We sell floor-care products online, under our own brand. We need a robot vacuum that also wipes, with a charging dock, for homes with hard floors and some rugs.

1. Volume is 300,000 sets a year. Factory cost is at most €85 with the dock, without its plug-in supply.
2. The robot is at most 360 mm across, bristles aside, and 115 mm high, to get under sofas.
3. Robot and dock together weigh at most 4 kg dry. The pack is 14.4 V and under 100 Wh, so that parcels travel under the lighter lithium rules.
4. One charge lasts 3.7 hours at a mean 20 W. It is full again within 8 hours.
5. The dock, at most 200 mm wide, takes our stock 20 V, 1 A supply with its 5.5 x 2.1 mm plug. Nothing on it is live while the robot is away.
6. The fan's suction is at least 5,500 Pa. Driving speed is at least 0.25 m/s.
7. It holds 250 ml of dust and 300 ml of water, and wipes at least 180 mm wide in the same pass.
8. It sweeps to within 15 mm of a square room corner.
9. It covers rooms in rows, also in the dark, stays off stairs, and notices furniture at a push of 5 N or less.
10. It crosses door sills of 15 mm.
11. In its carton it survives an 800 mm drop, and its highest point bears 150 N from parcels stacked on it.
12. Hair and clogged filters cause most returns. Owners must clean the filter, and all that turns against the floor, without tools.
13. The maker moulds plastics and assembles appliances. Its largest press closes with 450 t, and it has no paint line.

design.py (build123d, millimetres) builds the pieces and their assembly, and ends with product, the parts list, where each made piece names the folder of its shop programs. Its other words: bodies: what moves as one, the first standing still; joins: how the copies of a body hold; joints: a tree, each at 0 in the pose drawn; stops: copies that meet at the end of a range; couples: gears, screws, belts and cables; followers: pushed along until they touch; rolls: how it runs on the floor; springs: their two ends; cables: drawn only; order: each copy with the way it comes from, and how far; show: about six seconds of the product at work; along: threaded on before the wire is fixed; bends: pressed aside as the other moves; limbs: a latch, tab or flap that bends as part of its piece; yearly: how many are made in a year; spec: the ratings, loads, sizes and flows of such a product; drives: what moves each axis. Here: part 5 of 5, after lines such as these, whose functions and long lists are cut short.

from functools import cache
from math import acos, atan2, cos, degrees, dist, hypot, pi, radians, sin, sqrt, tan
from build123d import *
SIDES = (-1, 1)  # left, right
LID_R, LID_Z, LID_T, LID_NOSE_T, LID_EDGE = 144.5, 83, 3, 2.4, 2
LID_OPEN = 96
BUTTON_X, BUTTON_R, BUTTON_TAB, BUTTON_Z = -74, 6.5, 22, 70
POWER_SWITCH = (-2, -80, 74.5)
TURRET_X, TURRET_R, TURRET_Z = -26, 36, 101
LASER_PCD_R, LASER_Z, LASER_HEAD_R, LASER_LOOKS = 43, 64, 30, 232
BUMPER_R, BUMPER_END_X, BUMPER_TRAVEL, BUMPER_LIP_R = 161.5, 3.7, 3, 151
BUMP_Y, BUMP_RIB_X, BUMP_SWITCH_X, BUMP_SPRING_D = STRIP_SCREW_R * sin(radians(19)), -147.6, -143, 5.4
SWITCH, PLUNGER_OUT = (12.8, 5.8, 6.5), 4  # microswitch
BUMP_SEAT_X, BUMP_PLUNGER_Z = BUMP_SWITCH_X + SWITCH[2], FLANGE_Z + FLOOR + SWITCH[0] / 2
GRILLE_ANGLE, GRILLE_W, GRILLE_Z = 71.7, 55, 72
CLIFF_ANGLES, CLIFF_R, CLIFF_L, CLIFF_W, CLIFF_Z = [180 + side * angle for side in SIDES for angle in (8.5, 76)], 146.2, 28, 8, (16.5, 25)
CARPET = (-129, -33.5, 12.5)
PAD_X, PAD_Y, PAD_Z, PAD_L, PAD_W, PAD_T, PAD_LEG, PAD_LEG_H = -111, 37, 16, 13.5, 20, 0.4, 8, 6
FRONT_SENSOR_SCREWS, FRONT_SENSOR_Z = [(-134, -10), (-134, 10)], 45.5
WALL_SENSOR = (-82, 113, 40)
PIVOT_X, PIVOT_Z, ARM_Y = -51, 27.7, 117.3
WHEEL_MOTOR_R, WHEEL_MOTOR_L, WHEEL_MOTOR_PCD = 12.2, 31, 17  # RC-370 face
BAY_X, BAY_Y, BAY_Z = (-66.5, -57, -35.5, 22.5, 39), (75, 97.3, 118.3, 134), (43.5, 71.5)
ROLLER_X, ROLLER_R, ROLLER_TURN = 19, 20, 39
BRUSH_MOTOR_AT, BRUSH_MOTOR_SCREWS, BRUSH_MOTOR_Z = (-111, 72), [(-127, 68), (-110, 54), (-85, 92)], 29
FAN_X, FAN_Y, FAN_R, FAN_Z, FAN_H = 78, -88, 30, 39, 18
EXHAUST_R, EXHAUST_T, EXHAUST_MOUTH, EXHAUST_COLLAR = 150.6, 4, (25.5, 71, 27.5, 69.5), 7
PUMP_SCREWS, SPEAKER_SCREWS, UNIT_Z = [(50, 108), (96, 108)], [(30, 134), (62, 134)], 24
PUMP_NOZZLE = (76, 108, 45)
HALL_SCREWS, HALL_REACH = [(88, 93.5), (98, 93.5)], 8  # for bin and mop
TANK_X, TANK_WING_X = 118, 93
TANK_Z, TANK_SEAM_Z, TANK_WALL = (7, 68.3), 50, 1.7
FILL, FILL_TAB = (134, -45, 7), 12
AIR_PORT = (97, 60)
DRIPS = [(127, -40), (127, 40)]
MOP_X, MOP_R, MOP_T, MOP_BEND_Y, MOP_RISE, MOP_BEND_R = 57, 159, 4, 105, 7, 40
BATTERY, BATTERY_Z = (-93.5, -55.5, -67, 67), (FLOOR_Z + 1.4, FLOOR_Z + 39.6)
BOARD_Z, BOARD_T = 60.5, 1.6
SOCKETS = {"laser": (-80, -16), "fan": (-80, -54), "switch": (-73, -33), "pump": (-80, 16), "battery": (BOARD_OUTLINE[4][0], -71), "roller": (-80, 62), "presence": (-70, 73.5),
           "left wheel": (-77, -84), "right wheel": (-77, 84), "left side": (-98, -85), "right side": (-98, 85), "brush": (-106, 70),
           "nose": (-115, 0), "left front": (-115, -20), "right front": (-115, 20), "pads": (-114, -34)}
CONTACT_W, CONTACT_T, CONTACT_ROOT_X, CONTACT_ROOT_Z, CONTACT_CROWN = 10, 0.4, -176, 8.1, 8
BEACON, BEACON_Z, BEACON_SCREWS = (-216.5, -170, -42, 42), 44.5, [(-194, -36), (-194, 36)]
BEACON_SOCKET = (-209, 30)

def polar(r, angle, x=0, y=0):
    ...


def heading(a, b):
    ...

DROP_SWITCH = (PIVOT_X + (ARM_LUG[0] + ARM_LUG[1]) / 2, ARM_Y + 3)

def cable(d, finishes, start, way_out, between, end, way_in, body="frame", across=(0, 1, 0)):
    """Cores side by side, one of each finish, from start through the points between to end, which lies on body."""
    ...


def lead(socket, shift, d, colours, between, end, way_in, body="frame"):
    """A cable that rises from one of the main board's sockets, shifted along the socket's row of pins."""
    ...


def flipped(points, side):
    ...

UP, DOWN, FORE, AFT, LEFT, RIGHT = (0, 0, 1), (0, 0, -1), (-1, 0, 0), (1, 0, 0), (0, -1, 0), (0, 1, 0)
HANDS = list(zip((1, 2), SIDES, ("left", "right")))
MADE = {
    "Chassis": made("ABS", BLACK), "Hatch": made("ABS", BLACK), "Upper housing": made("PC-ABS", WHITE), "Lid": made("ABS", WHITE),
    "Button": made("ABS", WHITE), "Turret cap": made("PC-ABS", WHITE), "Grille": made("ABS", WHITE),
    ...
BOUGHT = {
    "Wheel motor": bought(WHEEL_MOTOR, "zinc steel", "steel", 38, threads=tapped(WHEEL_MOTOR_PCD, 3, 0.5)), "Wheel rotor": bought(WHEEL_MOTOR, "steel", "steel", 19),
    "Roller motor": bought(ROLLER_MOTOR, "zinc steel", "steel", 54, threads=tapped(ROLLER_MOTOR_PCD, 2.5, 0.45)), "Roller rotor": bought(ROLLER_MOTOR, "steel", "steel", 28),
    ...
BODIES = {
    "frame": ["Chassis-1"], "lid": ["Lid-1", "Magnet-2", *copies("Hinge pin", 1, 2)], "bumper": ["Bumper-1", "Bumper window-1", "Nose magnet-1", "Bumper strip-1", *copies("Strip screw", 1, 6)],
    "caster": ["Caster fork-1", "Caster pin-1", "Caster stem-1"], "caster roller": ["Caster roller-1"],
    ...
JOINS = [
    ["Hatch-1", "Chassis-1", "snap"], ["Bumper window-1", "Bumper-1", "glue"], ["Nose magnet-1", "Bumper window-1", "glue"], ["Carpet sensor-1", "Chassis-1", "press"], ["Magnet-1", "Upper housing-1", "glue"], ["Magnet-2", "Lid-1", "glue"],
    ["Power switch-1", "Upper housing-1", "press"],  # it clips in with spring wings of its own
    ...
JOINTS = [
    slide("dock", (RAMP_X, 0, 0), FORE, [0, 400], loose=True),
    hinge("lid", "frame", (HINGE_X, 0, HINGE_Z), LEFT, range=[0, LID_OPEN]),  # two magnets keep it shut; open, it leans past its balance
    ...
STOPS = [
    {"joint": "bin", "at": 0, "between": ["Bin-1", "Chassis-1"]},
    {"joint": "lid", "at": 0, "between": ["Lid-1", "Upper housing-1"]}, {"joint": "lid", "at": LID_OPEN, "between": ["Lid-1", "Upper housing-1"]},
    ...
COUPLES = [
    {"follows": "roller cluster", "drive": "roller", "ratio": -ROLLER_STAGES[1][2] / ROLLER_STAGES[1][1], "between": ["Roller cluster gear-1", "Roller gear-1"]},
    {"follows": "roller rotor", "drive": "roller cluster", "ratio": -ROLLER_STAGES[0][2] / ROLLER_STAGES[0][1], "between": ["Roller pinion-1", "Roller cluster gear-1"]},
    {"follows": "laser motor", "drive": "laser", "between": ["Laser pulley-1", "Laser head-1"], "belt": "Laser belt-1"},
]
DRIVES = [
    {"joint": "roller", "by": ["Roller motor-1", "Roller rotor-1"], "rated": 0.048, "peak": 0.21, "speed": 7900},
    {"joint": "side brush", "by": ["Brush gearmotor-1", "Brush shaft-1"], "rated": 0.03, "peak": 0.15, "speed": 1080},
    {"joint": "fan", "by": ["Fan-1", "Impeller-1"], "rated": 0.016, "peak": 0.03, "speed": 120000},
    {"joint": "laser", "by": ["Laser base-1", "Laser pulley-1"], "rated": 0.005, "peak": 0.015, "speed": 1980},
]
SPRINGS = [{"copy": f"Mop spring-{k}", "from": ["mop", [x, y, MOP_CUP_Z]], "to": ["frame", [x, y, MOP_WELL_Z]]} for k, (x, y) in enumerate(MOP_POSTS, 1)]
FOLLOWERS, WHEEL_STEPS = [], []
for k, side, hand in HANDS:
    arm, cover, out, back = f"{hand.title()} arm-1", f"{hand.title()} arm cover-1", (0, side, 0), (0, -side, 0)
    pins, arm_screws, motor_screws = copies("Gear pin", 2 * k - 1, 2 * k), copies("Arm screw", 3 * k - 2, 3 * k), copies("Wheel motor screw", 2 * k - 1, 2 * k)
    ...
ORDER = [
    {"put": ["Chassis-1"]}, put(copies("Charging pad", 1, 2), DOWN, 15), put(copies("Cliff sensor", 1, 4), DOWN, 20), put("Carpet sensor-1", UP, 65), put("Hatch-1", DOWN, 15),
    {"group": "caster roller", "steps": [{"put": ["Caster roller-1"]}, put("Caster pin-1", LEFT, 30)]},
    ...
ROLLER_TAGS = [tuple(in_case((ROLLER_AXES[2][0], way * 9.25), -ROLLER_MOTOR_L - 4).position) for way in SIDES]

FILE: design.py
PAD_TAGS = [(PAD_X - PAD_L / 2 + PAD_T / 2, side * PAD_Y, PAD_Z - PAD_T + PAD_LEG_H) for side in SIDES]
CABLES = [
    *cable(2.1, ["black plastic", "white plastic", "red plastic"], (*SOCKETS["battery"], BOARD_Z + BOARD_T + 1), AFT, [(-45, -73, 70), (-39, -76, 58), (-52, -76, 49), (-72, -77, 50)], (BATTERY[0] + 16, BATTERY[2], BATTERY_Z[1] - 5), RIGHT),
    *lead("switch", -0.6, 1, "black", [(-62, -53, 69), (-41, -68, 64), (-20, -77, 50), (-27, -79, 23), (-8, -91, 20), (-3, -83, 40)], (POWER_SWITCH[0] - 3.5, POWER_SWITCH[1], POWER_SWITCH[2] - 17.1), UP),
    *lead("switch", 0.6, 1, "red", [(-61, -45, 69), (-46, -63, 69), (-22, -73, 47), (-13, -72, 22), (-13, -89, 19), (4, -90, 37)], (POWER_SWITCH[0] + 3.5, POWER_SWITCH[1], POWER_SWITCH[2] - 17.1), UP),
    *lead("laser", 0, 1, "red black white orange blue", [(-68, -14, 70), (-59, -12, 60), (-48, -15, 44), (-46, -9, 20), (-26, -10, 19), (-6, 5, 29), (-15, 11, 41), (-31, 6, 44)], (TURRET_X - 14, 4, LASER_Z - 8), UP),
    *lead("fan", 0, 1.3, "yellow blue red red black black", [(-61, -57, 71), (-28, -63, 70), (5, -68, 68), (42, -83, 66)], (FAN_X - 18, FAN_Y, FAN_Z + 26), AFT),
    *lead("pump", -1.3, 1, "red black", [(-69, 26, 69), (-52, 42, 67), (-21, 59, 65), (28, 85, 62), (48, 100, 54)], (60, 108, UNIT_Z + 18), DOWN),
    *lead("pump", 1.3, 1, "yellow black", [(-68, 34, 71), (-51, 48, 71), (12, 79, 67), (43, 97, 60), (47, 125, 50)], (46, 134, UNIT_Z + 16), DOWN),
    *lead("roller", -2, 1.3, "red red", [(-71, 56, 70), (-47, 45, 64), (-31, 37, 59), (-12, 28, 55)], ROLLER_TAGS[1], RIGHT, "roller float"),
    *lead("roller", 2, 1.3, "black black", [(-72, 60, 70), (-53, 48, 62), (-29, 31, 47), (-19, 29, 42)], ROLLER_TAGS[0], RIGHT, "roller float"),
    *lead("presence", -1.3, 1.4, "grey", [(-57, 74, 71), (-15, 81, 65), (34, 89, 51), (59, 94, 42)], (HALL_SCREWS[0][0] - HALL_REACH, HALL_SCREWS[0][1], UNIT_Z + 3), DOWN),
    *lead("presence", 1.3, 1.4, "grey", [(-57, 77, 71), (-11, 84, 68), (45, 92, 62), (87, 95, 43)], (HALL_SCREWS[1][0] + HALL_REACH, HALL_SCREWS[1][1], UNIT_Z + 3), DOWN),
    *lead("brush", 0, 1.2, "red black", [(-115, 70, 69), (-122, 71, 64)], (BRUSH_MOTOR_AT[0] - 8, BRUSH_MOTOR_AT[1], BRUSH_MOTOR_Z + 24), DOWN),
    *lead("nose", 0, 1.4, "grey", [(-118, 0, 68), (-124, 0, 69)], (FRONT_SENSOR_SCREWS[0][0] - 5, 0, FRONT_SENSOR_Z + 10), FORE),
    *lead("left front", 0, 1.4, "grey", [(-117, -25, 69), (-122, -32, 65)], (*CARPET[:2], 30), DOWN),
    *lead("right side", 2.5, 1.4, "grey", [(-92, 93, 70), (-88, 105, 68)], (*polar(6.7, heading((0, 0), WALL_SENSOR), *WALL_SENSOR[:2]), WALL_SENSOR[2] + 16), DOWN),
    *lead("pads", -2, 1.3, "red", [(-121, -36, 69), (-128, -37, 62)], PAD_TAGS[0], DOWN),
    *lead("pads", 2, 1.3, "black", [(-110, -23, 70), (-108, 0, 70), (-110, 26, 70), (-121, 36, 69), (-128, 37, 62)], PAD_TAGS[1], DOWN),
    *cable(3, ["clear"], PUMP_NOZZLE, UP, [(81, 105, 56)], (TANK_X - 11, *AIR_PORT), AFT),
    *cable(1.3, ["red plastic"], (BEACON_SOCKET[0], BEACON_SOCKET[1] - 1, BEACON_Z + BOARD_T), UP, [(-201, 38, 53), (-195, 44, 45), (-188, 42, 33), (-184, 12, 25), (-181, -15, 20)], (CONTACT_ROOT_X - 3.8, -PAD_Y, CONTACT_ROOT_Z + CONTACT_T), DOWN, "dock"),
    *cable(1.3, ["black plastic"], (BEACON_SOCKET[0], BEACON_SOCKET[1] + 1, BEACON_Z + BOARD_T), UP, [(-200, 41, 53), (-192, 44, 45), (-185, 41, 29)], (CONTACT_ROOT_X - 3.8, PAD_Y, CONTACT_ROOT_Z + CONTACT_T), DOWN, "dock"),
]
for _, side, hand in HANDS:
    CABLES += [
        *lead(f"{hand} wheel", 0, 1.1, "red black orange brown white", flipped([(-70, 84, 70), (-52, 85, 65), (-49, 85, 55)], side), (PIVOT_X, side * (ARM_Y - WHEEL_MOTOR_L - 0.8), PIVOT_Z + WHEEL_MOTOR_R - 0.5), DOWN, f"{hand} arm"),
        *lead(f"{hand} side", -2.5, 1.4, "grey", flipped([(-97, 97, 71), (-77, 122, 60), (-62, 136, 50), (-39, 141, 37)], side), (*polar(CLIFF_R, side * CLIFF_ANGLES[1]), CLIFF_Z[1] + 5), DOWN),
        *lead(f"{hand} side", 0, 1, "white black", flipped([(-96, 89, 68), (-82, 117, 71), (-67, 120, 72)], side), (DROP_SWITCH[0] - SWITCH[0] / 2, side * DROP_SWITCH[1], BAY_Z[1] - 1.3), AFT),
        *lead(f"{hand} front", -2.5 * side, 1.4, "grey", flipped([(-122, 19, 70), (-135, 21, 58), (-142, 26, 40)], side), (-143.6, side * 28, CLIFF_Z[1] + 5), DOWN),
        *lead(f"{hand} front", 2.5 * side, 1, "white black", flipped([(-124, 30, 67), (-132, 35, 56), (-138, 41, 40)], side), (BUMP_SWITCH_X + SWITCH[2] / 2, side * (BUMP_Y - SWITCH[1] / 2), BUMP_PLUNGER_Z + 2), (0, side, 0)),
    ]

product = {
    "name": "Robot vacuum and mop with charging dock",
    "yearly": 300000,
    "pieces": {name: {"folder": name.lower().replace(" ", "_"), **entry} for name, entry in MADE.items()} | BOUGHT,
    "bodies": BODIES, "joins": JOINS, "joints": JOINTS, "stops": STOPS, "couples": COUPLES, "followers": FOLLOWERS, "springs": SPRINGS, "drives": DRIVES,
    "limbs": [{"name": "button", "of": "Button-1", "box": [[5 - BUTTON_TAB, -10, BOARD_Z], [10, 10, LID_Z + 1]], "at": [BUTTON_X + 5 - BUTTON_TAB, 0, BUTTON_Z + 0.6], "axis": [0, 1, 0], "range": [0, 2.2]}],  # 0.4 of gap and the switch's 0.25
    "bends": [["Bellows-1", "Roller housing-1"]],
    "rolls": {"along": [1, 0, 0], "wheels": [["left wheel", "Tyre-1"], ["right wheel", "Tyre-2"], ["caster roller", "Caster roller-1"]]},
    "cables": CABLES, "order": ORDER,
    "show": [
        {"move": {"laser": 360}, "seconds": 0.5},
        {"move": {"roll": 400, "dock": 400, "laser": 1440}, "seconds": 1.6},
        {"move": {"roll": 160, "dock": 160, "laser": 3240, "roller": -2160, "side brush": 1440, "fan": 5400}, "seconds": 2.4, "steady": True},
        {"move": {"bumper": BUMPER_TRAVEL - 0.1, "caster": 180}, "seconds": 0.4},
        {"move": {"bumper": 0, "lid": LID_OPEN}, "seconds": 0.9},
        {"move": {"bin": 80}, "seconds": 0.7},
    ],
    # The mass is an estimate: 3.27 kg for the dry robot, summed over its groups, and 0.3 for the dock without its plug-in supply.
    # The pack's 75 Wh last 3.7 hours at the rated 20 W, and 5.3 at the lowest setting.
    "spec": {"grams": 3570, "size": [None, None, TURRET_Z], "volts": 14.4, "watts": 20, "run_hours": 3.7, "flows": [
        {"of": "air", "in": [ROLLER_X + 16, 10, ROLLER_R + 14], "out": [*polar(EXHAUST_R - 4, -GRILLE_ANGLE), sum(EXHAUST_MOUTH[2:]) / 2], "bore": 8},
        {"of": "water", "in": [FILL[0], FILL[1], TANK_SEAM_Z], "out": [*DRIPS[0], MOP_T + 1.7], "bore": 0.8}]},
}
